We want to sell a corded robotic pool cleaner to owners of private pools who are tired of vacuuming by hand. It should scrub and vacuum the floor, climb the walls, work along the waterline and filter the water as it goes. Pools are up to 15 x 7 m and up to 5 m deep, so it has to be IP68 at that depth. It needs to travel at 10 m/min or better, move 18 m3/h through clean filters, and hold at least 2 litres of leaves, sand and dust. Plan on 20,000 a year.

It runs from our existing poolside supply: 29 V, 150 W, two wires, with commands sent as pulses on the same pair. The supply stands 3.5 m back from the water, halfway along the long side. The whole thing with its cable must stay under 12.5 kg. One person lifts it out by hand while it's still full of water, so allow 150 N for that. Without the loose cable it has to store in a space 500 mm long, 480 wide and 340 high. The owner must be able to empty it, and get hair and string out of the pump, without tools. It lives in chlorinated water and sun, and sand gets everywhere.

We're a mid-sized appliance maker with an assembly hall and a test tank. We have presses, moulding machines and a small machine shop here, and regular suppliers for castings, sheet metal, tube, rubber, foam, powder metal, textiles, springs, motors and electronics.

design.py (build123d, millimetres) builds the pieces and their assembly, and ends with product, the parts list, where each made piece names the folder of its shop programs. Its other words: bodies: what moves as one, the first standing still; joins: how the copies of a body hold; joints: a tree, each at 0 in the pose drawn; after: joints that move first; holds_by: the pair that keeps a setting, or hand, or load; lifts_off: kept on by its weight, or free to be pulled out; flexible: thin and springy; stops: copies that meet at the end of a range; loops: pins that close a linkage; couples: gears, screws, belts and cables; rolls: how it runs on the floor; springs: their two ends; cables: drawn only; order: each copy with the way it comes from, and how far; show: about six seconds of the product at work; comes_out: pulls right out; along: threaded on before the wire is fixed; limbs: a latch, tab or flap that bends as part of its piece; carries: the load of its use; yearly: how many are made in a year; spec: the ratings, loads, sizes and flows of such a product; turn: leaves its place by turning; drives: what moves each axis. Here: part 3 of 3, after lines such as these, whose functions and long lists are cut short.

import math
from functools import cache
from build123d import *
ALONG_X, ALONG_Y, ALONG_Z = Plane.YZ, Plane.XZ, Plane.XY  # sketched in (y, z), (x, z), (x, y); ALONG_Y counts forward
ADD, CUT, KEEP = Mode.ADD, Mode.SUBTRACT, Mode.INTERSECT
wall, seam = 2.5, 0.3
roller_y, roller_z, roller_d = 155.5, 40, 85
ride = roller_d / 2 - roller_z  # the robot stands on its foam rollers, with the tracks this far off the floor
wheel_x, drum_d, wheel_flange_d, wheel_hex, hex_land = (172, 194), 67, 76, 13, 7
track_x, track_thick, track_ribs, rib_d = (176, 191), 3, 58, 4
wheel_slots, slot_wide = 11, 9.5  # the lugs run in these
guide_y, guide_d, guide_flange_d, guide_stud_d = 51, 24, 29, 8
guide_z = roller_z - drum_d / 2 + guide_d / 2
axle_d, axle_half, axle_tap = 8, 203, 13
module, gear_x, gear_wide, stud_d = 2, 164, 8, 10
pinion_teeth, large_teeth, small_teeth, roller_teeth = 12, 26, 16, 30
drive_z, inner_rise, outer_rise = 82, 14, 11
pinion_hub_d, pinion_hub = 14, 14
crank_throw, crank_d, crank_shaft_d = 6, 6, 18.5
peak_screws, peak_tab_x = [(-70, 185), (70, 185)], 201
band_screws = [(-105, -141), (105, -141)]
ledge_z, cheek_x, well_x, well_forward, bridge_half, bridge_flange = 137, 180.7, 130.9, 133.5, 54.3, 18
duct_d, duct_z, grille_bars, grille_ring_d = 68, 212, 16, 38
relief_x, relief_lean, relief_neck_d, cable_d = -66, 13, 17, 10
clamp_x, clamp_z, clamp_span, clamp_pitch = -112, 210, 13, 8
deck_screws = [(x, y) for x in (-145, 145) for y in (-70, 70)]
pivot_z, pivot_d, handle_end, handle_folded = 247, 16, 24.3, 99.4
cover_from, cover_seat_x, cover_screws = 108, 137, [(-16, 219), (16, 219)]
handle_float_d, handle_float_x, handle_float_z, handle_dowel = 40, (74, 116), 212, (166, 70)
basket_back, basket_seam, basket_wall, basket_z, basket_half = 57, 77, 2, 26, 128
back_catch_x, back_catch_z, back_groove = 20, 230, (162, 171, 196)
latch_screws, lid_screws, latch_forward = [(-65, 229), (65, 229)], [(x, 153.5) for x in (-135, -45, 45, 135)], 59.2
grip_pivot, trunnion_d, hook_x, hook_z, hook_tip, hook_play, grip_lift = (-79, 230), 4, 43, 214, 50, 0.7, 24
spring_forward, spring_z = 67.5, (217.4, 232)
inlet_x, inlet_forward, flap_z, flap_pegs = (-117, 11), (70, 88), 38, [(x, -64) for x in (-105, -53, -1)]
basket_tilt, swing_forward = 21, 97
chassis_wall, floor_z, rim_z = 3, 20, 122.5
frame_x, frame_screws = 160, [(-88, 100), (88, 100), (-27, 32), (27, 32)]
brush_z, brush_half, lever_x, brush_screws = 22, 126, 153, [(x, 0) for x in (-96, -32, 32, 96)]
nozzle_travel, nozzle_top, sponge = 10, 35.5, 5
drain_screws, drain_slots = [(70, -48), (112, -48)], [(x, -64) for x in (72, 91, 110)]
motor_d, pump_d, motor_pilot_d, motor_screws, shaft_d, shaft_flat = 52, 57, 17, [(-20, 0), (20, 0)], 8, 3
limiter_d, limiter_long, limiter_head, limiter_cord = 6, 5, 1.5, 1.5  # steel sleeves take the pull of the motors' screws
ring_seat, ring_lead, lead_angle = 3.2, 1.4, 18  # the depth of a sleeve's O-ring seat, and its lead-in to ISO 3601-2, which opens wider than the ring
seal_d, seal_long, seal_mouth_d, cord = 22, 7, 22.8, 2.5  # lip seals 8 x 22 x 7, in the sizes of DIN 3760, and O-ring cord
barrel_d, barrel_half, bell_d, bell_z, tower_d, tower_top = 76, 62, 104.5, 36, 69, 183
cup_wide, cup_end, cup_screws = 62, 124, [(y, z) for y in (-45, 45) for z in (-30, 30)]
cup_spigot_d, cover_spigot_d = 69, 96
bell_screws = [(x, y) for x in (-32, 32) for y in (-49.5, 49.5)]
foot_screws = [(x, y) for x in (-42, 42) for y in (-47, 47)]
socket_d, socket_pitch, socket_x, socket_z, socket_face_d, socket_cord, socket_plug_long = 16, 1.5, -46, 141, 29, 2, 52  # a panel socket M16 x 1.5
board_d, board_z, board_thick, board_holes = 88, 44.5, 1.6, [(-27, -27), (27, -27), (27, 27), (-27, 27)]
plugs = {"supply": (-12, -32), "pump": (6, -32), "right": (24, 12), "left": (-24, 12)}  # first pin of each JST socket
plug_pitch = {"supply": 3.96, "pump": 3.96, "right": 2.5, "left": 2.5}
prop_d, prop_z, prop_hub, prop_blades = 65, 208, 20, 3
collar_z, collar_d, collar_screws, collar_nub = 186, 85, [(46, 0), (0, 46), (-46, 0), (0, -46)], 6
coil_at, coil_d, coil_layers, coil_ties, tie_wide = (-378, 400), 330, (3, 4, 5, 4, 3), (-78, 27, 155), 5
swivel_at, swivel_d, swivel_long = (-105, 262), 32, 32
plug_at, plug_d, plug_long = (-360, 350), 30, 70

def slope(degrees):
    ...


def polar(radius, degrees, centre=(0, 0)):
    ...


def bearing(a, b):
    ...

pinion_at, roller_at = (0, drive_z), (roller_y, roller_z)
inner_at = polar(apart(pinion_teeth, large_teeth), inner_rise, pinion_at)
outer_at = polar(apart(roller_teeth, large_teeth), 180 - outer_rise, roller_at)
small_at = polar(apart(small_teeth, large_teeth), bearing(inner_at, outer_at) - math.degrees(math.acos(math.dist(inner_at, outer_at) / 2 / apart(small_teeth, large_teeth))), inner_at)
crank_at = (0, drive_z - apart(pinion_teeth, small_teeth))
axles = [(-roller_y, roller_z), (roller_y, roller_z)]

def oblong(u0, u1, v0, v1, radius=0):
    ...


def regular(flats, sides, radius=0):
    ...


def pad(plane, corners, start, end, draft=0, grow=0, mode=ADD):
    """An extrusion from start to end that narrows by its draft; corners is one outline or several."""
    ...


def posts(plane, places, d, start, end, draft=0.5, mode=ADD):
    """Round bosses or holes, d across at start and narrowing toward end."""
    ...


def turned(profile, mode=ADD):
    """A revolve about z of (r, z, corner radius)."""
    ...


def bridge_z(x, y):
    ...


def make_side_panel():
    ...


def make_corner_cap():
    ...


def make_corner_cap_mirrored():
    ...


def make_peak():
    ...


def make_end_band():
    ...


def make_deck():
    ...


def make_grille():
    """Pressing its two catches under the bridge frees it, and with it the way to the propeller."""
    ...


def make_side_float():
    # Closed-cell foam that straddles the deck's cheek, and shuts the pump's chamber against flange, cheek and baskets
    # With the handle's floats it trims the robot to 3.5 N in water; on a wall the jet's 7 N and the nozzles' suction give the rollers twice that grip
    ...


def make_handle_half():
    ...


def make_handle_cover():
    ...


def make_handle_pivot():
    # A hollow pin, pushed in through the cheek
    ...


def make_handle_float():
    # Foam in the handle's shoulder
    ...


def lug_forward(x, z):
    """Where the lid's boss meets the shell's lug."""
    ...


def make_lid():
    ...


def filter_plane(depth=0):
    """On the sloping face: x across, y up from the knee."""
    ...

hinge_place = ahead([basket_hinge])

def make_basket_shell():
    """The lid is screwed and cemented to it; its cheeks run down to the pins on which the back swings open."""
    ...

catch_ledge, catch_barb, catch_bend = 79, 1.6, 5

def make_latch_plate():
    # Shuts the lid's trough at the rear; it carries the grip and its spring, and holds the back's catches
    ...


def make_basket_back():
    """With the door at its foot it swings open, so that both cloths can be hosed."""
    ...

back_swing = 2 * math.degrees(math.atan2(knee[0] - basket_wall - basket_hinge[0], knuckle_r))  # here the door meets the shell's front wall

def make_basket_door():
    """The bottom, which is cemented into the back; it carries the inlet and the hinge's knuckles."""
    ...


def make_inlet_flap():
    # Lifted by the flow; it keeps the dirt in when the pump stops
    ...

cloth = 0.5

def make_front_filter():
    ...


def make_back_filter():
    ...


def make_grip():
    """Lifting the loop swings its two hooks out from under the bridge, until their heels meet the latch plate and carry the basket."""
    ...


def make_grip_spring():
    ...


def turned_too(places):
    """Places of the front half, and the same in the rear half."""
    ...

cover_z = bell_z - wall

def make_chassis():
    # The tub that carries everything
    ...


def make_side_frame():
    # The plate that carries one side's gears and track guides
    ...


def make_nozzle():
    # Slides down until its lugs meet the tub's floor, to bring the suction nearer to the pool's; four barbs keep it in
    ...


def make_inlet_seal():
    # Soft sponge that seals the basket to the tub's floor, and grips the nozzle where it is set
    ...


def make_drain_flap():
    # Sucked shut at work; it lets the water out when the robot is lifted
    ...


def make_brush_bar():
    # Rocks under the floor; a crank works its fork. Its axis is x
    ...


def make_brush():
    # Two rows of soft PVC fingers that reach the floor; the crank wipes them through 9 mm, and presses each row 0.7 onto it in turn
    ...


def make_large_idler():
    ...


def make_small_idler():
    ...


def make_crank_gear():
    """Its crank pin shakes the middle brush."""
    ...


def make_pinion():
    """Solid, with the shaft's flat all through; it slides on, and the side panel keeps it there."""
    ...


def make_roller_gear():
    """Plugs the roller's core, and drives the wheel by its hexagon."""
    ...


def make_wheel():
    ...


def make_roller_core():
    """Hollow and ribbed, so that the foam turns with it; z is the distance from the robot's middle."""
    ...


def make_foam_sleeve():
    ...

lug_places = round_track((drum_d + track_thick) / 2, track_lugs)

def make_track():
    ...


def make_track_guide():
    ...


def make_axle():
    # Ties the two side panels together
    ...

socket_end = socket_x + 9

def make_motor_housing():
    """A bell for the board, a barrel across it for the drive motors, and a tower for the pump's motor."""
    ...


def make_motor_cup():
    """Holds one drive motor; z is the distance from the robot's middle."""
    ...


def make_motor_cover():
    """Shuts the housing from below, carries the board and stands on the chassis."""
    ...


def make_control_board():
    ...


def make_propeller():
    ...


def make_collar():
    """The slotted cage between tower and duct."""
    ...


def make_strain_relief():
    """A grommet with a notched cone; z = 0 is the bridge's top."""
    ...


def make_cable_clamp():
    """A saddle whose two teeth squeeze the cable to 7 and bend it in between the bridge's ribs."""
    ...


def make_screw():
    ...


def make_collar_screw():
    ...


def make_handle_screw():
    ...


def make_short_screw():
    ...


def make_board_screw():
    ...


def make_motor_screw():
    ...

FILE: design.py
def make_axle_screw():
    with BuildPart() as part:
        turned([(0, -12), (1.9, -12), (2.5, -11.4), (2.5, 0), (4.75, 0), (4.75, 0.4), (4.3, 1.1), (1.9, 2.75), (0, 2.75)])
        pad(ALONG_Z, regular(3, 6), 2.75, 0.8, mode=CUT)
    return part.part


def make_washer():
    with BuildPart() as part:
        turned(oblong(2.15, 4.5, 0, 0.8))
    return part.part


def make_bonded_ring():
    with BuildPart() as part:
        turned(oblong(2.9, 3.6, 0, 1))
    return part.part


def make_bonded_lip():
    """The rubber inside the ring; the screw squeezes it to the ring's height."""
    with BuildPart() as part:
        turned(oblong(2.05, 2.9, -0.15, 1.15))
    return part.part


def make_limiter():
    with BuildPart() as part:
        turned([(2.15, 0), (limiter_d / 2 - slope(lead_angle), 0), (limiter_d / 2, 1), (limiter_d / 2, limiter_long), (5.5, limiter_long), (5.5, limiter_long + limiter_head), (2.15, limiter_long + limiter_head)])
    return part.part


hinge_pin_long = 8


def make_hinge_pin():
    with BuildPart() as part:
        Cylinder(1.5, hinge_pin_long, align=(Align.CENTER, Align.CENTER, Align.MIN))
        chamfer(part.edges().filter_by(GeomType.CIRCLE), 0.3)
    return part.part


def make_o_ring(bore, thick=cord):
    with BuildPart() as part:
        Torus((bore + thick) / 2, thick / 2)
    return part.part


def make_lip_seal():
    """A short, stiff lip for pressure, and a dust lip; grease fills the room between the two seals of a shaft."""
    with BuildPart() as part:
        turned([(seal_d / 2, 0), (seal_d / 2, seal_long), (seal_d / 2 - 1.5, seal_long), (seal_d / 2 - 1.5, 2.5), (6.5, 2.5), (6, 6), (shaft_d / 2, 5.5), (shaft_d / 2, 4.5), (4.8, 1.5), (shaft_d / 2, 0.4), (shaft_d / 2, 0)])
    return part.part


terminal_span = 16


def motor_case(d, length, gearbox):
    with BuildPart() as part:
        turned([(4.05, -14), (4.05, 2.5), (motor_pilot_d / 2, 2.5), (motor_pilot_d / 2, 0), (d / 2, 0, 0.5), (d / 2, -gearbox), (d / 2 - 1, -gearbox), (d / 2 - 1, 3 - length, 2),
                (8, 3 - length), (8, -length), (0, -length), (0, -14)])
        pad(ALONG_Z, [oblong(x - 2.4, x + 2.4, -0.4, 0.4) for x in (-terminal_span, terminal_span)], 3 - length, -length)  # terminals
        posts(ALONG_Z, motor_screws, 4, 0, -9, 0, CUT)
    return part.part

def motor_shaft(length, flat):
    with BuildPart() as part:
        posts(ALONG_Z, [(0, 0)], shaft_d, -13.9, length, 0)
        pad(ALONG_Z, oblong(shaft_flat, 6, -5, 5), length - flat, length, mode=CUT)
    return part.part


drive_long, pump_long = 88, 90


def make_drive_motor():
    return motor_case(motor_d, drive_long, 30)


def make_drive_shaft():
    return motor_shaft(gear_x + gear_wide - cup_end + 3, gear_wide + pinion_hub + 1)


def make_pump_motor():
    return motor_case(pump_d, pump_long, 65)


def make_pump_shaft():
    with BuildPart() as part:
        add(motor_shaft(prop_z + prop_hub - 0.2 - tower_top + 3, prop_hub - 0.2))
        posts(ALONG_Z, [(0, 0)], 4, prop_z + prop_hub - tower_top + 3, prop_z + prop_hub - tower_top - 9, 0, CUT)
    return part.part


strands = [(coil_d / 2 + (k - (count - 1) / 2) * (cable_d - 0.3), cable_d / 2 + 1 + row * (cable_d - 0.3) * math.sin(math.pi / 3)) for row, count in enumerate(coil_layers) for k in range(count)]


def make_cable_coil():
    with BuildPart() as part:
        with BuildSketch(Plane.XZ):
            with Locations(*strands):
                Circle(cable_d / 2)
            with Locations(strands[len(strands) // 2]):
                RegularPolygon(2 * cable_d - 1, 6)
        revolve(axis=Axis.Z)
    return part.part


def make_cable_tie():
    hank = [(*polar(2 * (cable_d - 0.3), a, strands[len(strands) // 2]), 0.001) for a in range(0, 360, 60)]
    with BuildPart() as part:
        for grow, mode in ((cable_d / 2 + 1, ADD), (cable_d / 2 + 0.02, CUT)):
            pad(ALONG_Y, hank, -tie_wide / 2, tie_wide / 2, grow=grow, mode=mode)
        pad(ALONG_Y, oblong(coil_d / 2 - 3, coil_d / 2 + 3, strands[-1][1] + cable_d / 2 + 0.5, strands[-1][1] + cable_d / 2 + 5), -3.5, 3.5)
    return part.part


def make_swivel_body():
    with BuildPart() as part:
        turned([(0, 0), (swivel_d / 2, 0), (swivel_d / 2, 22, 8), (12, swivel_long), (8, swivel_long), (8, swivel_long - 11), (0, swivel_long - 11)])
        posts(ALONG_Z, [(0, 0)], 20.2, 0, 15, 0, CUT)
    return part.part


def make_swivel_rotor():
    with BuildPart() as part:
        turned([(0, 14.8), (10, 14.8), (10, -0.2), (swivel_d / 2 - 1, -0.2), (swivel_d / 2 - 1, -22, 8), (12, -swivel_long), (8, -swivel_long), (8, 11 - swivel_long), (0, 11 - swivel_long)])
    return part.part


def make_supply_plug():
    """Screws onto the poolside unit's socket."""
    with BuildPart() as part:
        turned([(0, 0), (plug_d / 2, 0, 1), (plug_d / 2, 18, 1), (12, 18), (12, 42, 6), (7, plug_long), (0, plug_long)])
        posts(ALONG_Z, [(0, 0)], 22, 0, 12, 0, CUT)
        posts(ALONG_Z, [(-4, 0), (4, 0)], 2.4, 12, 2, 0)
        pad(ALONG_Z, oblong(-1.5, 1.5, 8.5, 11.5), 2, 12)  # key
    return part.part


def make_cable_socket():
    """Its pins are potted, so that it seals without the plug."""
    with BuildPart() as part:
        posts(ALONG_Z, [(0, 0)], socket_d, socket_x - socket_end, 14, 0)
        pad(ALONG_Z, regular(24, 6), 0, 4)
        posts(ALONG_Z, [(0, 0)], 11, 14, 5, 0, CUT)
        posts(ALONG_Z, [(-2.5, 0), (2.5, 0)], 2, 5, 12, 0)
        pad(ALONG_Z, oblong(-1, 1, 4, 6), 5, 13)  # key
    return part.part


def make_cable_plug():
    with BuildPart() as part:
        turned([(0, 10), (socket_d / 2, 10), (socket_d / 2, 0), (12, 0, 1), (12, 14), (10.5, 14), (10.5, 36), (11.5, 36), (11.5, 48), (8, socket_plug_long), (cable_d / 2, socket_plug_long), (cable_d / 2, 30), (0, 30)])
    return part.part


def make_gland():
    with BuildPart() as part:
        turned([(0, -8), (8, -8), (8, 1), (7.6, 1), (7.6, 5.5), (10.6, 5.5), (10.6, 19), (7.6, 25), (0, 25)])
        pad(ALONG_Z, regular(19, 6), 0, 3.5)
        posts(ALONG_Z, [(0, 0)], cable_d, -8, 25, 0, CUT)
    return part.part


# ---------------------------------------------------------------- places

robot, half_turn = Pos(0, 0, ride), Rot(0, 0, 180)
sides = [robot, robot * half_turn]  # right then left; front then rear


def at(point, axis=(0, 0, 1), turn=0):
    """z along axis; about x, the piece's x and y are the robot's y and z."""
    x_dir = (0, axis[0], 0) if axis[0] else (1, 0, 0)
    return Plane(point, x_dir=x_dir, z_dir=axis).location * Rot(0, 0, turn)


def outward(x, place, turn=0):
    return at((x, *place), (1, 0, 0), turn)


def inward(x, place):
    return at((x, *place), (-1, 0, 0))


def meshed(driver, teeth, turn, place, count):
    """How a gear is turned to mesh with its driver."""
    line = bearing(driver, place)
    return line + 180 + 180 / count - (turn - line) * teeth / count


def train(way):
    """Place, teeth and turn of each gear from the pinion to one roller."""
    gears = [(pinion_at, pinion_teeth, 0)]
    for (y, z), count in ((inner_at, large_teeth), (small_at, small_teeth), (outer_at, large_teeth), (roller_at, roller_teeth)):
        gears.append(((way * y, z), count, meshed(*gears[-1], (way * y, z), count)))
    return gears[1:]


def wheel_turn(place, turn):
    """Of the six ways onto the roller gear's hexagon, the one in which the wheel's slots take the track's lugs."""
    lug = bearing((place[0], 0), tuple(max((p.position for p in lug_places), key=lambda p: p.X * place[0]))[:2])
    return min((turn + 60 * k for k in range(6)), key=lambda t: abs(math.remainder(t - lug, 360 / wheel_slots)))


corners = [(side, train(way)) for side, way in ((sides[0], -1), (sides[0], 1), (sides[1], 1), (sides[1], -1))]  # right front, right rear, left front, left rear
crank_turn = meshed(pinion_at, pinion_teeth, 0, crank_at, small_teeth) + 2 * 360 / small_teeth  # at mid stroke
crank_pin = polar(crank_throw, crank_turn, crank_at)
brush_place = robot * Pos(0, 0, brush_z) * Rot(math.degrees(math.atan2(crank_pin[0], crank_pin[1] - brush_z)), 0, 0)
handle_place = robot * Pos(0, 0, pivot_z) * Rot(-handle_folded, 0, 0)
arms = [handle_place, handle_place * half_turn]
tilt_sin, tilt_cos = math.sin(math.radians(basket_tilt)), math.cos(math.radians(basket_tilt))
bridge_edge = (-bridge_half, bridge_z(0, bridge_half))
lean_z = basket_z + (bridge_edge[1] - ledge_z) * tilt_cos + (well_forward - bridge_half) * tilt_sin  # where the basket's back touches that edge
baskets = [robot * Pos(0, *bridge_edge) * Rot(-basket_tilt, 0, 0) * Pos(0, basket_back, -lean_z), sides[1]]
swing_z = lean_z + (bridge_half - swing_forward + (swing_forward - basket_back) * tilt_cos) / tilt_sin
swing_at = (baskets[0] * Pos(0, -swing_forward, swing_z)).position  # turned upright about this point, it hangs over its seat
basket_raised = swing_at.Z - swing_z - ride
relief_place = robot * Pos(relief_x, 0, bridge_z(relief_x, 0)) * Rot(0, -relief_lean, 0)
drive_face, pump_face = cup_end - 3, tower_top - 3
down, rearward = (0, 0, -1), (0, 1, 0)
motor_faces = [*(side * outward(drive_face, pinion_at) for side in sides), robot * Pos(0, 0, pump_face)]
hinge_pin_x = basket_half + basket_wall - 0.3 - hinge_pin_long
socket_place = robot * inward(socket_x, (0, socket_z))
swivel_place = inward(swivel_at[0], (swivel_at[1], swivel_d / 2))

if __name__ == "__main__":
    panel, cap, cap_mirrored, peak, band, side_float = make_side_panel(), make_corner_cap(), make_corner_cap_mirrored(), make_peak(), make_end_band(), make_side_float()
    half, cover, pivot, handle_float = make_handle_half(), make_handle_cover(), make_handle_pivot(), make_handle_float()
    lid, shell, back, door, flap = make_lid(), make_basket_shell(), make_basket_back(), make_basket_door(), make_inlet_flap()
    front_filter, back_filter, latch_plate, grip, spring, hinge_pin = make_front_filter(), make_back_filter(), make_latch_plate(), make_grip(), make_grip_spring(), make_hinge_pin()
    frame, nozzle, inlet_seal, drain_flap, axle = make_side_frame(), make_nozzle(), make_inlet_seal(), make_drain_flap(), make_axle()
    pinion, large, small, roller_gear, wheel = make_pinion(), make_large_idler(), make_small_idler(), make_roller_gear(), make_wheel()
    core, sleeve, track, guide = make_roller_core(), make_foam_sleeve(), make_track(), make_track_guide()
    cup, drive_motor, drive_shaft, lip_seal, cup_ring = make_motor_cup(), make_drive_motor(), make_drive_shaft(), make_lip_seal(), make_o_ring(cup_spigot_d)
    tie, gland, collar_screw, handle_screw, bonded_ring, bonded_lip = make_cable_tie(), make_gland(), make_collar_screw(), make_handle_screw(), make_bonded_ring(), make_bonded_lip()
    long_screw, short_screw, board_screw, motor_screw, axle_screw, washer = make_screw(), make_short_screw(), make_board_screw(), make_motor_screw(), make_axle_screw(), make_washer()
    limiter, limiter_ring = make_limiter(), make_o_ring(limiter_d, limiter_cord)
    assembly = Compound(children=[
        robot * make_chassis(),  # Chassis-1
        robot * make_deck(),  # Deck-1
        robot * make_grille(),  # Outlet grille-1
        *[side * frame for side in sides],  # Side frame
        *[side * panel for side in sides],  # Side panel
        *[side * peak for side in sides],  # Peak cover
        *[side * band for side in sides],  # End band
        *[side * cap for side in sides],  # Corner cap
        *[side * cap_mirrored for side in sides],  # Mirrored corner cap
        *[side * side_float for side in sides],  # Side float
        *[arm * half for arm in arms],  # Handle half
        *[arm * cover for arm in arms],  # Handle cover
        *[arm * outward(sum(handle_float_x) / 2, (0, handle_float_z)) * handle_float for arm in arms],  # Handle float
        *[side * outward(cheek_x + 4.8, (0, pivot_z)) * pivot for side in sides],  # Handle pivot
        *[basket * lid for basket in baskets],  # Lid
        *[basket * shell for basket in baskets],  # Basket shell
        *[basket * back for basket in baskets],  # Basket back
        *[basket * door for basket in baskets],  # Basket door
        *[basket * Pos(0, 0, flap_z) * flap for basket in baskets],  # Inlet flap
        *[basket * filter_plane(basket_wall + cloth).location * front_filter for basket in baskets],  # Front filter
        *[basket * ALONG_Y.offset(basket_back + basket_wall).location * back_filter for basket in baskets],  # Back filter
        *[basket * latch_plate for basket in baskets],  # Latch plate
        *[basket * grip for basket in baskets],  # Release grip
        *[basket * Pos(0, -spring_forward, spring_z[0]) * spring for basket in baskets],  # Grip spring
        *[basket * at((way * hinge_pin_x, *hinge_place[0]), (way, 0, 0)) * hinge_pin for basket in baskets for way in (1, -1)],  # Hinge pin
        *[side * nozzle for side in sides],  # Nozzle
        *[side * Pos(0, 0, floor_z + chassis_wall) * inlet_seal for side in sides],  # Inlet seal
        *[side * Pos(0, 0, floor_z - 1) * drain_flap for side in sides],  # Drain flap
        brush_place * make_brush_bar(),  # Brush bar-1
        brush_place * make_brush(),  # Brush-1
        sides[1] * outward(gear_x, crank_at, crank_turn) * make_crank_gear(),  # Crank gear-1
        *[side * outward(gear_x, pinion_at) * pinion for side in sides],  # Pinion
        *[side * outward(gear_x, gears[k][0], gears[k][2]) * large for side, gears in corners for k in (0, 2)],  # Large idler
        *[side * outward(gear_x, gears[1][0], gears[1][2]) * small for side, gears in corners],  # Small idler
        *[side * outward(gear_x, gears[3][0], gears[3][2]) * roller_gear for side, gears in corners],  # Roller gear
        *[side * outward(wheel_x[0], gears[3][0], wheel_turn(gears[3][0], gears[3][2])) * wheel for side, gears in corners],  # Wheel
        *[side * outward(0, gears[3][0], gears[3][2]) * core for side, gears in corners],  # Roller core
        *[side * outward(0, gears[3][0]) * sleeve for side, gears in corners],  # Foam sleeve
        *[side * outward(track_x[0], (0, roller_z)) * track for side in sides],  # Track
        *[side * outward(track_x[0], (math.copysign(guide_y, gears[0][0][0]), guide_z)) * guide for side, gears in corners],  # Track guide
        *[robot * outward(0, place) * axle for place in axles],  # Axle
        robot * make_motor_housing(),  # Motor housing-1
        robot * make_motor_cover(),  # Motor cover-1
        *[side * outward(0, pinion_at) * cup for side in sides],  # Motor cup
        *[place * drive_motor for place in motor_faces[:2]],  # Drive motor
        *[place * drive_shaft for place in motor_faces[:2]],  # Drive shaft
        motor_faces[2] * make_pump_motor(),  # Pump motor-1
        motor_faces[2] * make_pump_shaft(),  # Pump shaft-1
        *[place * Pos(0, 0, 3 + k * seal_long) * lip_seal for place in motor_faces for k in (0, 1)],  # Lip seal
        *[side * outward(barrel_half - 1.6, pinion_at) * cup_ring for side in sides],  # Cup O-ring
        robot * Pos(0, 0, bell_z + 1.6) * make_o_ring(cover_spigot_d),  # Cover O-ring-1
        robot * Pos(0, 0, board_z) * make_control_board(),  # Control board-1
        socket_place * make_cable_socket(),  # Cable socket-1
        socket_place * Pos(0, 0, -0.375 * socket_cord) * make_o_ring(socket_d, socket_cord),  # Socket O-ring-1
        socket_place * Pos(0, 0, 4) * make_cable_plug(),  # Cable plug-1
        robot * Pos(0, 0, prop_z) * make_propeller(),  # Propeller-1
        robot * Pos(0, 0, collar_z) * make_collar(),  # Pump collar-1
        relief_place * make_strain_relief(),  # Strain relief-1
        robot * Pos(clamp_x, 0, clamp_z) * make_cable_clamp(),  # Cable clamp-1
        Pos(*coil_at) * make_cable_coil(),  # Cable coil-1
        *[Pos(*coil_at) * Rot(0, 0, turn) * tie for turn in coil_ties],  # Cable tie
        at((*plug_at, plug_d / 2), rearward) * make_supply_plug(),  # Supply plug-1
        swivel_place * make_swivel_body(),  # Swivel body-1
        swivel_place * make_swivel_rotor(),  # Swivel rotor-1
        *[swivel_place * at((0, 0, way * swivel_long), (0, 0, way)) * gland for way in (1, -1)],  # Swivel gland
        *[place * Pos(*hole) * limiter for place in motor_faces for hole in motor_screws],  # Screw sleeve
        *[place * Pos(*hole, limiter_long - (ring_seat + ring_lead) / 2) * limiter_ring for place in motor_faces for hole in motor_screws],  # Sleeve O-ring
        *[place * Pos(*hole, limiter_long + limiter_head) * bonded_ring for place in motor_faces for hole in motor_screws],  # Sealing washer
        *[place * Pos(*hole, limiter_long + limiter_head) * bonded_lip for place in motor_faces for hole in motor_screws],  # Washer lip
        *[place * Pos(*hole, limiter_long + limiter_head + 1) * motor_screw for place in motor_faces for hole in motor_screws],  # Motor screw
        robot * Pos(0, 0, prop_z + prop_hub) * washer,  # Propeller washer-1
        robot * Pos(0, 0, prop_z + prop_hub + 0.8) * motor_screw,  # Propeller screw-1
        *[robot * Pos(*hole, board_z + board_thick) * board_screw for hole in board_holes],  # Board screw
        *[side * outward(barrel_half + 3, (y, drive_z + z)) * long_screw for side in sides for y, z in cup_screws],  # Cup screw
        *[robot * at((*hole, cover_z), down) * long_screw for hole in bell_screws],  # Cover screw
        *[robot * at((*hole, bell_z)) * long_screw for hole in foot_screws],  # Foot screw
        *[side * outward(frame_x + wall, hole) * long_screw for side in sides for hole in frame_screws],  # Frame screw
        *[robot * at((*hole, duct_z - wall), down) * collar_screw for hole in collar_screws],  # Collar screw
        *[robot * at((clamp_x, y, clamp_z - 2.5), down) * long_screw for y in (-clamp_span, clamp_span)],  # Clamp screw
        *[robot * at((*hole, rim_z - chassis_wall), down) * long_screw for hole in deck_screws],  # Deck screw
        *[robot * at((*hole, rim_z - chassis_wall - 2.2), down) * long_screw for hole in turned_too(band_screws)],  # Band screw
        *[side * outward(peak_tab_x + wall, hole) * long_screw for side in sides for hole in peak_screws],  # Peak screw
        *[side * outward(axle_half + wall, hole) * axle_screw for side in sides for hole in axles],  # Axle screw
        *[arm * outward(cover_seat_x + 2.4, hole) * handle_screw for arm in arms for hole in cover_screws],  # Handle screw
        *[basket * at((x, wall - lug_forward(x, z), z), rearward) * long_screw for basket in baskets for x, z in lid_screws],  # Basket screw
        *[basket * at((x, -latch_forward - 3, z), rearward) * long_screw for basket in baskets for x, z in latch_screws],  # Latch screw
        *[brush_place * at((*hole, -7.5), down) * short_screw for hole in brush_screws],  # Brush screw
        *[robot * at((*hole, floor_z - 1), down) * short_screw for hole in turned_too(drain_screws)],  # Drain screw
    ])


# ---------------------------------------------------------------- product

X, Y, Z = [1, 0, 0], [0, 1, 0], [0, 0, 1]
UP, DOWN, FRONT, REAR = Z, [0, 0, -1], [0, -1, 0], Y
OUT, FORE = [X, [-1, 0, 0]], [FRONT, REAR]
hands, ends = ["right", "left"], ["front", "rear"]
corner_names = [f"{hand} {end}" for hand in hands for end in ends]
white, blue, grey, dark, black = "#eef0f6 plastic", "#0e96e1 plastic", "#aab0b0 plastic", "#4d565b plastic", "black plastic"
drive_unit = "DC gear motor 52 mm 24 V 25 W 120 rpm, 1.3 N m, 316 shaft"
pump_unit = "brushless DC motor 57 x 90 mm, 20 to 32 V, 55 W 2800 rpm, 0.18 N m, 316 shaft; its built-in driver has a soft start, a 2.5 A limit and a thermal cut-out"
swivel_unit, bonded_seal = "sealed two-pole cable swivel (slip ring) 30 V 8 A", "bonded seal washer M4, 4.1 x 7.2 x 1, stainless ring with FKM lip"
face_threads = [{"male": False, "d": 4, "pitch": 0.7, "from": [*hole, 0], "to": [*hole, -9]} for hole in motor_screws]
pump_tip = prop_z + prop_hub - 0.2 - pump_face


def made(folder, material, finish, **more):
    return {"folder": folder, "material": material, "finish": finish, **more}


def copies(name, first, count=1):
    return [f"{name}-{k}" for k in range(first, first + count)]


def share(k, **counts):
    """The k-th set of copies; each name is given with the size of its sets."""
    return [copy for name, count in counts.items() for copy in copies(name.replace("_", " "), k * count + 1, count)]


def spot(place, *point):
    return [round(v, 3) for v in (place * Pos(*point)).position]


def way_of(place, *vector):
    return [round(v, 4) for v in (place * Pos(*vector)).position - place.position]


def put(what, way=None, travel=0, **more):
    return {"put": [what] if isinstance(what, str) else what, **({"from": way, "travel": travel} if way else {}), **more}


def group(name, *steps):
    return {"group": name, "steps": list(steps)}


def hinge(name, point, axis=X, on="frame", **more):
    return {"name": name, "type": "hinge", "on": on, "moves": name, "at": list(point), "axis": axis, **more}


stages = ["inner idler", "small idler", "outer idler", "roller"]
stage_gears = [[f"Pinion-{k // 2 + 1}", f"Large idler-{2 * k + 1}", f"Small idler-{k + 1}", f"Large idler-{2 * k + 2}", f"Roller gear-{k + 1}"] for k in range(4)]
stage_joints = [[f"{hands[k // 2]} pinion", *(f"{name} {stage}" for stage in stages)] for k, name in enumerate(corner_names)]
stage_teeth = [pinion_teeth, large_teeth, small_teeth, large_teeth, roller_teeth]
guide_at = [spot(side, sum(track_x) / 2, math.copysign(guide_y, gears[0][0][0]), guide_z) for side, gears in corners]


def mesh(k, follower, driver):
    """Two stages of corner k's train."""
    return {"follows": stage_joints[k][follower], "drive": stage_joints[k][driver], "ratio": -stage_teeth[driver] / stage_teeth[follower], "between": [stage_gears[k][follower], stage_gears[k][driver]]}


def motor_steps(k, out):
    return [put(what, out, 20) for what in (copies("Sleeve O-ring", 2 * k + 1, 2), share(k, Screw_sleeve=2), share(k, Sealing_washer=2, Washer_lip=2), share(k, Motor_screw=2))]


def drive_steps(k):
    out, back = OUT[k], OUT[1 - k]
    return [group(f"{hands[k]} motor", put(f"Motor cup-{k + 1}"), *(put(seal, out, 25) for seal in share(k, Lip_seal=2)), put(share(k, Drive_motor=1, Drive_shaft=1), back, 130),
                  *motor_steps(k, out), put(f"Cup O-ring-{k + 1}", back, 40)),
            put(f"@{hands[k]} motor", out, 45), put(share(k, Cup_screw=4), out, 20)]


def roller_steps(k):
    out = OUT[k // 2]
    return [group(f"{corner_names[k]} roller", put(f"Roller core-{k + 1}"), put(f"Foam sleeve-{k + 1}", OUT[1 - k // 2], 150), put(f"Roller gear-{k + 1}", out, 15)),
            put(f"@{corner_names[k]} roller", out, 210), *(put(gear, out, 25) for gear in stage_gears[k][1:4]), put(f"Wheel-{k + 1}", out, 40)]


def basket_steps(k):
    n, way = k + 1, lambda *v: way_of(baskets[k], *v)
    return [group(f"{ends[k]} shell", put(f"Basket shell-{n}"), put(f"Front filter-{n}", way(0, 1, 0), 80)),
            group(f"{ends[k]} latch", put(f"Latch plate-{n}"), put(f"Grip spring-{n}", way(0, 0, 1), 20)),
            group(f"{ends[k]} back", put(f"Basket door-{n}"), put(f"Inlet flap-{n}", way(0, 0, 1), 10), put(f"Basket back-{n}", way(0, 1, 0), 40), put(f"Back filter-{n}", way(0, -1, 0), 40)),
            group(f"{ends[k]} basket", put(f"Lid-{n}"), put(f"@{ends[k]} latch", way(0, 1, 0), 40), put(share(k, Latch_screw=2), way(0, 1, 0), 20), put(f"@{ends[k]} shell", way(0, 1, 0), 110),
                  put(share(k, Basket_screw=4), way(0, 1, 0), 20), put(f"@{ends[k]} back", way(0, 1, 0), 45), *(put(pin, way(x, 0, 0), 12) for pin, x in zip(share(k, Hinge_pin=2), (1, -1))))]


def seat_steps(k, travel):
    """The basket goes into its well, and its grip is pushed onto the trunnions, half lifted."""
    n, way = k + 1, lambda *v: way_of(baskets[k], *v)
    return [put(f"@{ends[k]} basket", way(0, 0, 1), travel), put(f"Release grip-{n}", way(0, -1, 0), 90, turn={"at": spot(baskets[k], 0, *grip_pivot), "axis": way(-1, 0, 0), "angle": grip_lift / 2})]


def lead(finish, d, *points):
    """A cable through (point, heading) pairs that are fixed to the frame."""
    return {"d": d, "finish": finish, "through": [["frame", [round(v, 3) for v in point], [round(v, 4) for v in heading]] for point, heading in points]}


def aboard(*points):
    """The same pairs, given in the robot's own heights."""
    return [(spot(robot, *point), heading) for point, heading in points]


def to_plug(name, pin):
    """The last stretch of a lead, down into its socket on the board."""
    return [((plugs[name][0] + pin * plug_pitch[name], plugs[name][1], board_z + board_thick + rise), DOWN) for rise in (10, 0)]


def in_hank(turn):
    return (*polar(strands[2][0], turn, coil_at), strands[2][1]), (*polar(1, turn + 90), 0)


def in_swivel(x):
    return (swivel_at[0] + x, swivel_at[1], swivel_d / 2), X


front_home = {"front basket.turn": basket_tilt, "front basket.slide": -basket_raised}
poles = ["red plastic", "black plastic"]
relief_tip, relief_way = spot(relief_place, 0, 0, 44), way_of(relief_place, 0, 0, -1)

product = {
    "name": "Robotic pool cleaner",
    "yearly": 20000,
    # "foam" is closed-cell bead or rod in the floats, open PVA in the sleeves and soft sponge in the inlet seals; the brush's PVC is plasticised
    # The motors', the propeller's and the axles' screws have a locking patch
    "pieces": {
        "Chassis": made("chassis", "ABS", black),
        "Deck": made("deck", "ASA", blue),
        "Outlet grille": made("grille", "ASA", blue),
        "Side frame": made("side_frame", "PP-GF30", dark),
        "Side panel": made("side_panel", "ASA", white),
        "Peak cover": made("peak", "ASA", white),
        "End band": made("end_band", "ASA", white),
        "Corner cap": made("corner_cap", "ASA", dark),
        "Mirrored corner cap": made("corner_cap_mirrored", "ASA", dark),
        "Side float": made("side_float", "foam", "#77787b foam"),
        "Handle half": made("handle_half", "ASA", white),
        "Handle cover": made("handle_cover", "ASA", blue),
        "Handle float": made("handle_float", "foam", "white foam"),
        "Handle pivot": made("handle_pivot", "acetal (POM)", white),
        "Lid": made("lid", "PC", "#7f9cd0 clear plastic"),
        "Basket shell": made("basket_shell", "ABS", white),
        "Basket back": made("basket_back", "ABS", white),
        "Basket door": made("basket_door", "ABS", white),
        "Inlet flap": made("inlet_flap", "silicone", "white rubber"),
        "Front filter": made("front_filter", "fabric", "#d3d6f5 fabric"),
        "Back filter": made("back_filter", "fabric", "#d3d6f5 fabric"),
        "Latch plate": made("latch_plate", "ABS", white),
        "Release grip": made("grip", "ASA", white),
        "Grip spring": made("grip_spring", "stainless steel 304", "stainless steel"),
        "Nozzle": made("nozzle", "PP", grey),
        "Inlet seal": made("inlet_seal", "foam", "black foam"),
        "Drain flap": made("drain_flap", "rubber EPDM", "black rubber"),
        "Brush bar": made("brush_bar", "acetal (POM)", grey),
        "Brush": made("brush", "PVC", blue),
        "Crank gear": made("crank_gear", "acetal (POM)", white),
        "Pinion": made("pinion", "sintered stainless steel", "stainless steel"),
        "Large idler": made("large_idler", "acetal (POM)", white),
        "Small idler": made("small_idler", "acetal (POM)", white),
        "Roller gear": made("roller_gear", "acetal (POM)", white),
        "Wheel": made("wheel", "acetal (POM)", grey),
        "Roller core": made("roller_core", "PP", grey),
        "Foam sleeve": made("foam_sleeve", "foam", "#5f6169 foam"),
        "Track": made("track", "rubber EPDM", "#a9b0ae rubber"),
        "Track guide": made("track_guide", "acetal (POM)", grey),
        "Axle": made("axle", "stainless steel 316", "stainless steel"),
        "Motor housing": made("motor_housing", "PP-GF30", dark,
                              threads=[{"male": False, "d": socket_d, "pitch": socket_pitch, "from": [socket_x + 0.75 * socket_cord, 0, socket_z], "to": [socket_end, 0, socket_z]}]),
        "Motor cover": made("motor_cover", "PP-GF30", dark),
        "Motor cup": made("motor_cup", "PP-GF30", dark),
        "Control board": made("control_board", "FR4", "green"),
        "Propeller": made("propeller", "PA6-GF30", black),
        "Pump collar": made("collar", "ABS", grey),
        "Strain relief": made("strain_relief", "TPE", "black rubber"),
        "Cable clamp": made("cable_clamp", "PA6-GF30", black),
        "Drive motor": {"bought": drive_unit, "finish": "zinc steel", "material": "steel", "grams": 920, "threads": face_threads},
        "Drive shaft": {"bought": drive_unit, "finish": "stainless steel", "material": "stainless steel 316", "grams": 30},
        "Pump motor": {"bought": pump_unit, "finish": "zinc steel", "material": "steel", "grams": 900, "threads": face_threads},
        "Pump shaft": {"bought": pump_unit, "finish": "stainless steel", "material": "stainless steel 316", "grams": 25,
                       "threads": [{"male": False, "d": 4, "pitch": 0.7, "from": [0, 0, pump_tip], "to": [0, 0, pump_tip - 11.8]}]},
        "Lip seal": {"bought": "pressure shaft seal with dust lip 8 x 22 x 7 FKM, 3 bar at 3000 rpm, greased", "finish": "black rubber", "material": "rubber FKM", "grams": 4},
        "Cup O-ring": {"bought": f"ORING {cup_spigot_d}x{cord}"},
        "Cover O-ring": {"bought": f"ORING {cover_spigot_d}x{cord}"},
        "Socket O-ring": {"bought": f"ORING {socket_d}x{socket_cord}"},
        "Sleeve O-ring": {"bought": f"ORING {limiter_d}x{limiter_cord}"},
        "Screw sleeve": {"bought": "headed compression limiter for M4, 6 x 5, head 11", "finish": "stainless steel", "material": "stainless steel 316", "grams": 1.5},
        "Cable socket": {"bought": "two-pole panel socket M16 x 1.5 with leads, IP68, 30 V 12 A", "finish": "stainless steel", "material": "stainless steel 316", "grams": 28,
                         "threads": [{"male": True, "d": socket_d, "pitch": socket_pitch, "from": [0, 0, near], "to": [0, 0, far]} for near, far in ((0, socket_x - socket_end), (4, 14))]},
        "Cable plug": {"bought": "two-pole screw-lock cable plug M16 x 1.5 for 8 to 12 mm cable, IP68, 30 V 12 A", "finish": black, "material": "PA6", "grams": 26,
                       "threads": [{"male": False, "d": socket_d, "pitch": socket_pitch, "from": [0, 0, 0], "to": [0, 0, 10]}]},
        "Cable coil": {"bought": "floating cable 2 x 1.5 mm2, 10 mm foamed jacket, 23 m, 30 V 8 A", "finish": "#8f9699 rubber", "material": "rubber", "grams": 1750},
        "Cable tie": {"bought": "cable tie 200 x 4.8", "finish": black, "material": "PA6", "grams": 1.3, "flexible": True},
        "Supply plug": {"bought": "two-pin screw-lock power plug IP67, 30 V 10 A", "finish": black, "material": "PA6", "grams": 35},
        **{name: {"bought": swivel_unit, "finish": grey, "material": "acetal (POM)", "grams": 45,
                  "threads": [{"male": False, "d": 16, "pitch": 1.5, "from": [0, 0, way * swivel_long], "to": [0, 0, way * (swivel_long - 11)]}]} for name, way in (("Swivel body", 1), ("Swivel rotor", -1))},
        "Swivel gland": {"bought": "GLAND M16"},
        "Hinge pin": {"bought": "grooved pin ISO 8741 3 x 8", "finish": "stainless steel", "material": "stainless steel 316", "grams": 0.44},
        **{name: {"bought": size, "finish": "stainless steel", "material": "stainless steel 316"} for size, names in {
            "TAPPING 3.5x13": [f"{what} screw" for what in ("Cup", "Cover", "Foot", "Frame", "Clamp", "Deck", "Band", "Peak", "Basket", "Latch")], "TAPPING 3.5x16": ["Handle screw"],
            "TAPPING 3.5x32": ["Collar screw"], "TAPPING 3.5x9.5": ["Brush screw", "Drain screw"], "TAPPING 2.9x9.5": ["Board screw"], "ISO7045 M4x12": ["Motor screw", "Propeller screw"],
            "ISO7380 M5x12": ["Axle screw"], "ISO7089 M4": ["Propeller washer"]}.items() for name in names},
        "Sealing washer": {"bought": bonded_seal, "finish": "stainless steel", "material": "stainless steel 316", "grams": 0.12},
        "Washer lip": {"bought": bonded_seal, "finish": "black rubber", "material": "rubber FKM", "grams": 0.03},
    },
    "bodies": {
        "frame": ["Chassis-1"],
        **{f"{hand} pinion": share(k, Pinion=1, Drive_shaft=1) for k, hand in enumerate(hands)},
        **{stage_joints[k][s]: [stage_gears[k][s]] for k in range(4) for s in (1, 2, 3)},
        **{f"{name} roller": share(k, Roller_gear=1, Wheel=1, Roller_core=1, Foam_sleeve=1) for k, name in enumerate(corner_names)},
        **{f"{name} guide": share(k, Track_guide=1) for k, name in enumerate(corner_names)},
        "crank": ["Crank gear-1"],
        "brush": share(0, Brush_bar=1, Brush=1, Brush_screw=4),
        "pump": share(0, Pump_shaft=1, Propeller=1, Propeller_washer=1, Propeller_screw=1),
        "handle": share(0, Handle_half=2, Handle_cover=2, Handle_float=2, Handle_screw=4),
        **{f"{end} basket": share(k, Basket_shell=1, Lid=1, Latch_plate=1, Front_filter=1, Grip_spring=1, Hinge_pin=2, Basket_screw=4, Latch_screw=2) for k, end in enumerate(ends)},
        **{f"{end} back": share(k, Basket_back=1, Basket_door=1, Inlet_flap=1, Back_filter=1) for k, end in enumerate(ends)},
        **{f"{end} grip": share(k, Release_grip=1) for k, end in enumerate(ends)},
        **{f"{end} nozzle": share(k, Nozzle=1) for k, end in enumerate(ends)},
        "swivel": ["Swivel rotor-1", "Swivel gland-2"],
    },
    "joins": [
        ["Handle half-1", "Handle half-2", "glue"],  # solvent cement, here and in the baskets
        ["Outlet grille-1", "Deck-1", "snap"],
        *[[f"{name}-{n}", f"{host}-{n}", how] for n in (1, 2) for name, host, how in (
            ("Corner cap", "Side panel", "snap"), ("Mirrored corner cap", "Side panel", "snap"), ("Release grip", "Latch plate", "snap"), ("Basket back", "Latch plate", "snap"),
            ("Lid", "Basket shell", "glue"), ("Basket door", "Basket back", "glue"), ("Front filter", "Basket shell", "glue"), ("Back filter", "Basket back", "glue"))],
        *[[f"{name}-{n}", host, how] for n in (1, 2) for name, host, how in (("Inlet seal", "Chassis-1", "glue"), ("Nozzle", "Chassis-1", "snap"), ("Side panel", "Deck-1", "snap"))],
        *[[f"Hinge pin-{n}", f"Basket shell-{(n + 1) // 2}", "press"] for n in range(1, 5)],
        # Core, gear and wheel are only snug: their square and hexagon carry the torque, and fin and side panel keep them together
        *[[f"{name}-{n}", f"{host}-{n}", "press"] for n in range(1, 5) for name, host in (("Roller gear", "Roller core"), ("Wheel", "Roller gear"), ("Foam sleeve", "Roller core"))],
        # A lip seal's rubber case is some 0.2 over the size that it is drawn at
        *[[f"Lip seal-{n}", ["Motor cup-1", "Motor cup-2", "Motor housing-1"][(n - 1) // 2], "press"] for n in range(1, 7)],
        *[[f"Cable tie-{n}", "Cable coil-1", "tie"] for n in range(1, 4)],
    ],
    "joints": [
        *[hinge(f"{hand} pinion", spot(side, gear_x, *pinion_at)) for hand, side in zip(hands, sides)],
        *[hinge(stage_joints[k][s + 1], spot(side, gear_x + gear_wide / 2, *gears[s][0])) for k, (side, gears) in enumerate(corners) for s in range(4)],
        *[hinge(f"{name} guide", place) for name, place in zip(corner_names, guide_at)],
        hinge("crank", spot(robot, -gear_x, *crank_at)),
        hinge("brush", spot(robot, 0, 0, brush_z)),
        hinge("pump", spot(robot, 0, 0, prop_z), Z),
        hinge("handle", spot(robot, 0, 0, pivot_z), range=[0, 2 * handle_folded], holds_by="hand", after=front_home),  # in water its floats raise it
        {"name": "front basket", "type": "turn-slide", "on": "frame", "moves": "front basket", "at": list(swing_at), "axis": Z, "about": X,
         "range": {"slide": [-basket_raised, 200], "turn": [0, basket_tilt]}, "comes_out": True, "lifts_off": True, "holds_by": ["Basket shell-1", "Deck-1"], "after": {"front basket.turn": basket_tilt, "front grip": grip_lift}},
        {"name": "rear basket", "type": "slide", "on": "frame", "moves": "rear basket", "at": spot(robot, 0, basket_back, ledge_z), "axis": Z, "range": [0, 330], "comes_out": True, "holds_by": "hand",
         "after": {"handle": handle_folded, "rear grip": grip_lift}},
        *[hinge(f"{end} back", spot(baskets[k], 0, *hinge_place[0]), way_of(baskets[k], -1, 0, 0), f"{end} basket", range=[0, back_swing], holds_by=[f"{end} catches", f"Latch plate-{k + 1}"], after={**out, f"{end} catches": catch_bend})
          for k, (end, out) in enumerate(zip(ends, ({**front_home, "front basket.slide": 200}, {**front_home, "rear basket": 330, "handle": 2 * handle_folded})))],
        *[hinge(f"{end} grip", spot(basket, 0, *grip_pivot), way_of(basket, -1, 0, 0), f"{end} basket", range=[0, grip_lift]) for end, basket in zip(ends, baskets)],
        *[{"name": f"{end} nozzle", "type": "slide", "on": "frame", "moves": f"{end} nozzle", "at": spot(side, sum(inlet_x) / 2, -sum(inlet_forward) / 2, floor_z), "axis": DOWN,
           "range": [0, nozzle_travel], "holds_by": [f"Inlet seal-{k + 1}", f"Nozzle-{k + 1}"]} for k, (end, side) in enumerate(zip(ends, sides))],
        hinge("swivel", (*swivel_at, swivel_d / 2)),
    ],
    "limbs": [{"name": f"{end} catches", "of": f"Basket back-{k + 1}", "box": [[-back_catch_x - 5, -catch_ledge - 6, back_catch_z - 3], [back_catch_x + 5, -latch_forward, back_catch_z + 3]],
               "at": spot(basket, 0, -latch_forward, back_catch_z - 1), "axis": way_of(basket, 1, 0, 0), "range": [0, catch_bend]} for k, (end, basket) in enumerate(zip(ends, baskets))],

    "stops": [
        *[{"joint": "handle", "at": end_at, "between": [half, "Deck-1"]} for end_at, half in ((0, "Handle half-2"), (2 * handle_folded, "Handle half-1"))],
        {"joint": "front basket.slide", "at": -basket_raised, "between": ["Basket shell-1", "Deck-1"]},
        {"joint": "rear basket", "at": 0, "between": ["Basket shell-2", "Deck-1"]},
        *[{"joint": f"{end} back", "at": end_at, "between": [f"{part}-{k + 1}", f"Basket shell-{k + 1}"]} for k, end in enumerate(ends) for end_at, part in ((0, "Basket back"), (back_swing, "Basket door"))],
        *[{"joint": f"{end} grip", "at": end_at, "between": [f"Release grip-{k + 1}", f"Latch plate-{k + 1}"]} for k, end in enumerate(ends) for end_at in (0, grip_lift)],
        *[{"joint": f"{end} nozzle", "at": end_at, "between": [f"Nozzle-{k + 1}", "Chassis-1"]} for k, end in enumerate(ends) for end_at in (0, nozzle_travel)],
    ],
    "loops": [{"between": ["brush", "crank"], "type": "slot", "at": spot(robot, -lever_x - 2, -crank_pin[0], crank_pin[1]), "axis": X, "along": way_of(brush_place, 0, 0, 1)}],
    "couples": [
        *[mesh(k, s, s + 1) for k in (0, 2) for s in (3, 2, 1, 0)],  # counted back from the front roller to the pinion, and on to the rear roller
        *[mesh(k, s + 1, s) for k in (1, 3) for s in range(4)],
        {"follows": "crank", "drive": "left pinion", "ratio": -pinion_teeth / small_teeth, "between": ["Crank gear-1", "Pinion-2"]},
        *[{"follows": f"{name} guide", "drive": f"{name} roller", "between": share(k, Track_guide=1, Wheel=1), "belt": f"Track-{k // 2 + 1}"} for k, name in enumerate(corner_names)],
    ],
    "rolls": {"along": FRONT, "wheels": [[f"{name} roller", f"Foam sleeve-{k + 1}"] for k, name in enumerate(corner_names)]},  # as the foam gives, brush and tracks come down too
    "springs": [{"copy": f"Grip spring-{k + 1}", "from": [f"{end} basket", spot(basket, 0, -spring_forward, spring_z[0])], "to": [f"{end} grip", spot(basket, 0, -spring_forward, spring_z[1])]}
                for k, (end, basket) in enumerate(zip(ends, baskets))],
    "drives": [
        # Each gear motor turns its pinion, which drives both rollers of its side; its figures stand at the front roller, after 2.5 : 1 and the losses of four meshes
        *[{"joint": f"{hand} front roller", "by": share(k, Drive_motor=1, Drive_shaft=1), "rated": 2.8, "peak": 3.5, "speed": 288} for k, hand in enumerate(hands)],
        {"joint": "pump", "by": ["Pump motor-1", "Pump shaft-1"], "rated": 0.18, "peak": 0.18, "speed": 16800},  # its driver's limit of 2.5 A leaves no more at the peak
    ],
    # Supply: 29 V, 5.2 A from the poolside unit (30 mA RCD, start button, current cut-out; left out), two cores through plug, coil, swivel, relief, clamp, plug and socket to J1.
    # The cable's 0.6 ohm leave 26 V at full load. The robot takes 3 A at work, and 2.5 + 2 x 1.3 = 5.1 A with all three drives at their rating.
    # Rails: 29 V behind fuse F1 (6.3 A) and surge diode D1; 5 V, 25 mA from U1 for the gate driver U7; 3.3 V, 20 mA from U6 for the controller U2 and the gyroscope and tilt sensor U3.
    # Commands come as pulses on the supply, read by a divider.
    # Right and left gearmotor: H-bridges U4 and U5, plugs J3 and J4, a red and a black lead each. A motor takes 1.3 A at rated torque; its bridge chops at 1.65 A, and then draws less than that from the supply.
    # U2 reads both shunts: over 1.3 A it slows that side, and at a stall it backs off and stops.
    # Pump: switched by MOSFET Q1 with diode D2 and shunt, plug J2, a red and a black lead. Its own driver holds it to 2.5 A, at the start too; propeller and seals ask 0.175 N m, and its 12 W of loss warm it by 30 K.
    # No brakes, encoders or stop button on the robot.
    # The leads end in JST plugs, and are long enough to plug in with the cover off; plugs and slack aren't drawn
    "cables": [
        lead("#8f9699 rubber", cable_d, ((plug_at[0], plug_at[1] + plug_long, plug_d / 2), Y), ((plug_at[0] - 40, plug_at[1] + 165, 8), (-1, 0.6, 0)), *(in_hank(turn) for turn in range(150, 286, 27)),
             ((-268, 214, 6), X), ((-205, 250, 13), (1, 0.6, 0.1)), in_swivel(-swivel_long - 25), in_swivel(11 - swivel_long)),
        lead("#8f9699 rubber", cable_d, in_swivel(swivel_long - 11), in_swivel(swivel_long + 25),
             *aboard(((-5, 235, 60), (0, -0.6, 1)), ((-60, 165, 165), (-0.3, -0.5, 1)), ((-72, 107, 263), (0, -0.6, 1)), ((-66, 34, 327), (-0.3, -1, 0))), (relief_tip, relief_way), (spot(relief_place, 0, 0, -10), relief_way),
             *aboard(*(((clamp_x + x, 0, clamp_z - 0.25), OUT[1]) for x in (10, -10)), ((clamp_x - 10, 0, socket_z), X), ((socket_x - 4 - socket_plug_long, 0, socket_z), X), ((socket_x - 34, 0, socket_z), X))),
        *[lead(colour, 2.4, *aboard(((socket_end, y, socket_z), X), ((-31.5, y * 3, socket_z - 14), DOWN), ((-30.5, y * 4, 85), DOWN), *to_plug("supply", k))) for k, (colour, y) in enumerate(zip(poles, (-2.5, 2.5)))],
        *[lead(colour, 2, *aboard(((x, 0, pump_face - pump_long), DOWN), *to_plug("pump", k))) for k, (colour, x) in enumerate(zip(poles, (-terminal_span, terminal_span)))],
        *[lead(colour, 1.6, *aboard(((way * (drive_face - drive_long), y, drive_z), (-way, 0, 0)), ((way * 20, y * 0.8, drive_z - 9), (0, -y / 40, -1)), *to_plug(hand, k)))
          for hand, way in zip(hands, (1, -1)) for k, (colour, y) in enumerate(zip(poles, (way * terminal_span, -way * terminal_span)))],
    ],
    # The cable is threaded through relief and clamp on the bench, and then gets its plug; its hank is put down last
    "order": [
        group("motor cover", put("Motor cover-1"), put("Control board-1", UP, 15), put(copies("Board screw", 1, 4), UP, 15), put("Cover O-ring-1", UP, 15)),
        group("motor unit", put("Motor housing-1"), put("Lip seal-5", UP, 20), put("Lip seal-6", UP, 20), put("Socket O-ring-1", OUT[1], 10), put("Cable socket-1", OUT[1], 15), put(["Pump motor-1", "Pump shaft-1"], DOWN, 200),
              *motor_steps(2, UP), *drive_steps(0), *drive_steps(1),
              put("@motor cover", DOWN, 30), put(copies("Cover screw", 1, 4), DOWN, 20), put("Propeller-1", UP, 25), put("Propeller washer-1", UP, 10), put("Propeller screw-1", UP, 15)),
        group("brush", put("Brush bar-1"), put("Brush-1", way_of(brush_place, 0, 0, -1), 10), put(copies("Brush screw", 1, 4), way_of(brush_place, 0, 0, -1), 25)),
        group("deck", put("Deck-1"), put("Pump collar-1", DOWN, 30), put(copies("Collar screw", 1, 4), DOWN, 60), put("Strain relief-1", way_of(relief_place, 0, 0, 1), 15),
              put("Cable clamp-1", DOWN, 15), put(copies("Clamp screw", 1, 2), DOWN, 20), put(copies("Side float", 1, 2), DOWN, 80)),
        group("handle", put("Handle half-1"), put(copies("Handle float", 1, 2), way_of(handle_place, 0, 1, 0), 40), put("Handle half-2", way_of(handle_place, 0, 1, 0), 40),
              *(put(what, OUT[k], 45) for k in (0, 1) for what in (f"Handle cover-{k + 1}", share(k, Handle_screw=2)))),
        *basket_steps(0), *basket_steps(1),
        put("Chassis-1"), put(copies("Inlet seal", 1, 2), UP, 110), put(copies("Nozzle", 1, 2), UP, 115),
        put(copies("Drain flap", 1, 2), DOWN, 10), put(copies("Drain screw", 1, 4), DOWN, 15), put("@motor unit", UP, 110), put("@brush", DOWN, 50),
        *[put(what, OUT[k], 35) for k in (0, 1) for what in (f"Side frame-{k + 1}", share(k, Frame_screw=4), f"Pinion-{k + 1}")], put("Crank gear-1", OUT[1], 25), put(copies("Foot screw", 1, 4), UP, 100),
        put("@deck", UP, 120), put(copies("Deck screw", 1, 4), DOWN, 20), put("Outlet grille-1", UP, 30), put("Cable plug-1", path=[[-12, 0, 0], [0, -85, 0], [0, 0, 130]]),
        *[put(f"End band-{k + 1}", FORE[k], 60) for k in (0, 1)], put(copies("Band screw", 1, 4), DOWN, 20),
        put(copies("Axle", 1, 2), X, 220), *[step for k in range(4) for step in roller_steps(k)],
        *[step for k in (0, 1) for step in (put(f"Track-{k + 1}", in_place="wound"), put(share(k, Track_guide=2), OUT[k], 25))],  # the tracks are stretched over the wheels' flanges
        *seat_steps(1, 240), put("@handle", UP, 70),
        *[put(what, OUT[k], 65) for k in (0, 1) for what in (f"Handle pivot-{k + 1}", f"Peak cover-{k + 1}", share(k, Peak_screw=2), f"Side panel-{k + 1}", share(k, Axle_screw=2))],
        *[put(share(k, Corner_cap=1, Mirrored_corner_cap=1), OUT[k], 25) for k in (0, 1)],
        *seat_steps(0, 150),
        put("Cable coil-1", UP, 60), put(copies("Cable tie", 1, 3), in_place="tied"), put(["Swivel body-1", "Swivel rotor-1"], UP, 40),
        put("Swivel gland-1", OUT[1], 12), put("Swivel gland-2", X, 12), put("Supply plug-1", UP, 60),
    ],
    "show": [
        {"move": {"front basket.turn": basket_tilt, "front grip": grip_lift}, "seconds": 0.6},
        {"move": {"front basket.slide": -basket_raised}, "seconds": 0.7},
        {"move": {"front grip": 0, "handle": handle_folded}, "seconds": 0.9},
        {"move": {"roll": 320, "pump": 2160}, "seconds": 2, "steady": True},
        {"move": {"roll": 40, "pump": 3960}, "seconds": 1.8, "steady": True},
    ],
    "carries": [{"on": ["Handle half-1", "Handle half-2"], "newtons": 150, "way": way_of(handle_place, 0, 0, 1)}],  # lifted full of water, it hangs in line with the handle
    "spec": {"grams": 11000, "volts": 29, "watts": 150, "ip": 68, "depth_m": 5},
}
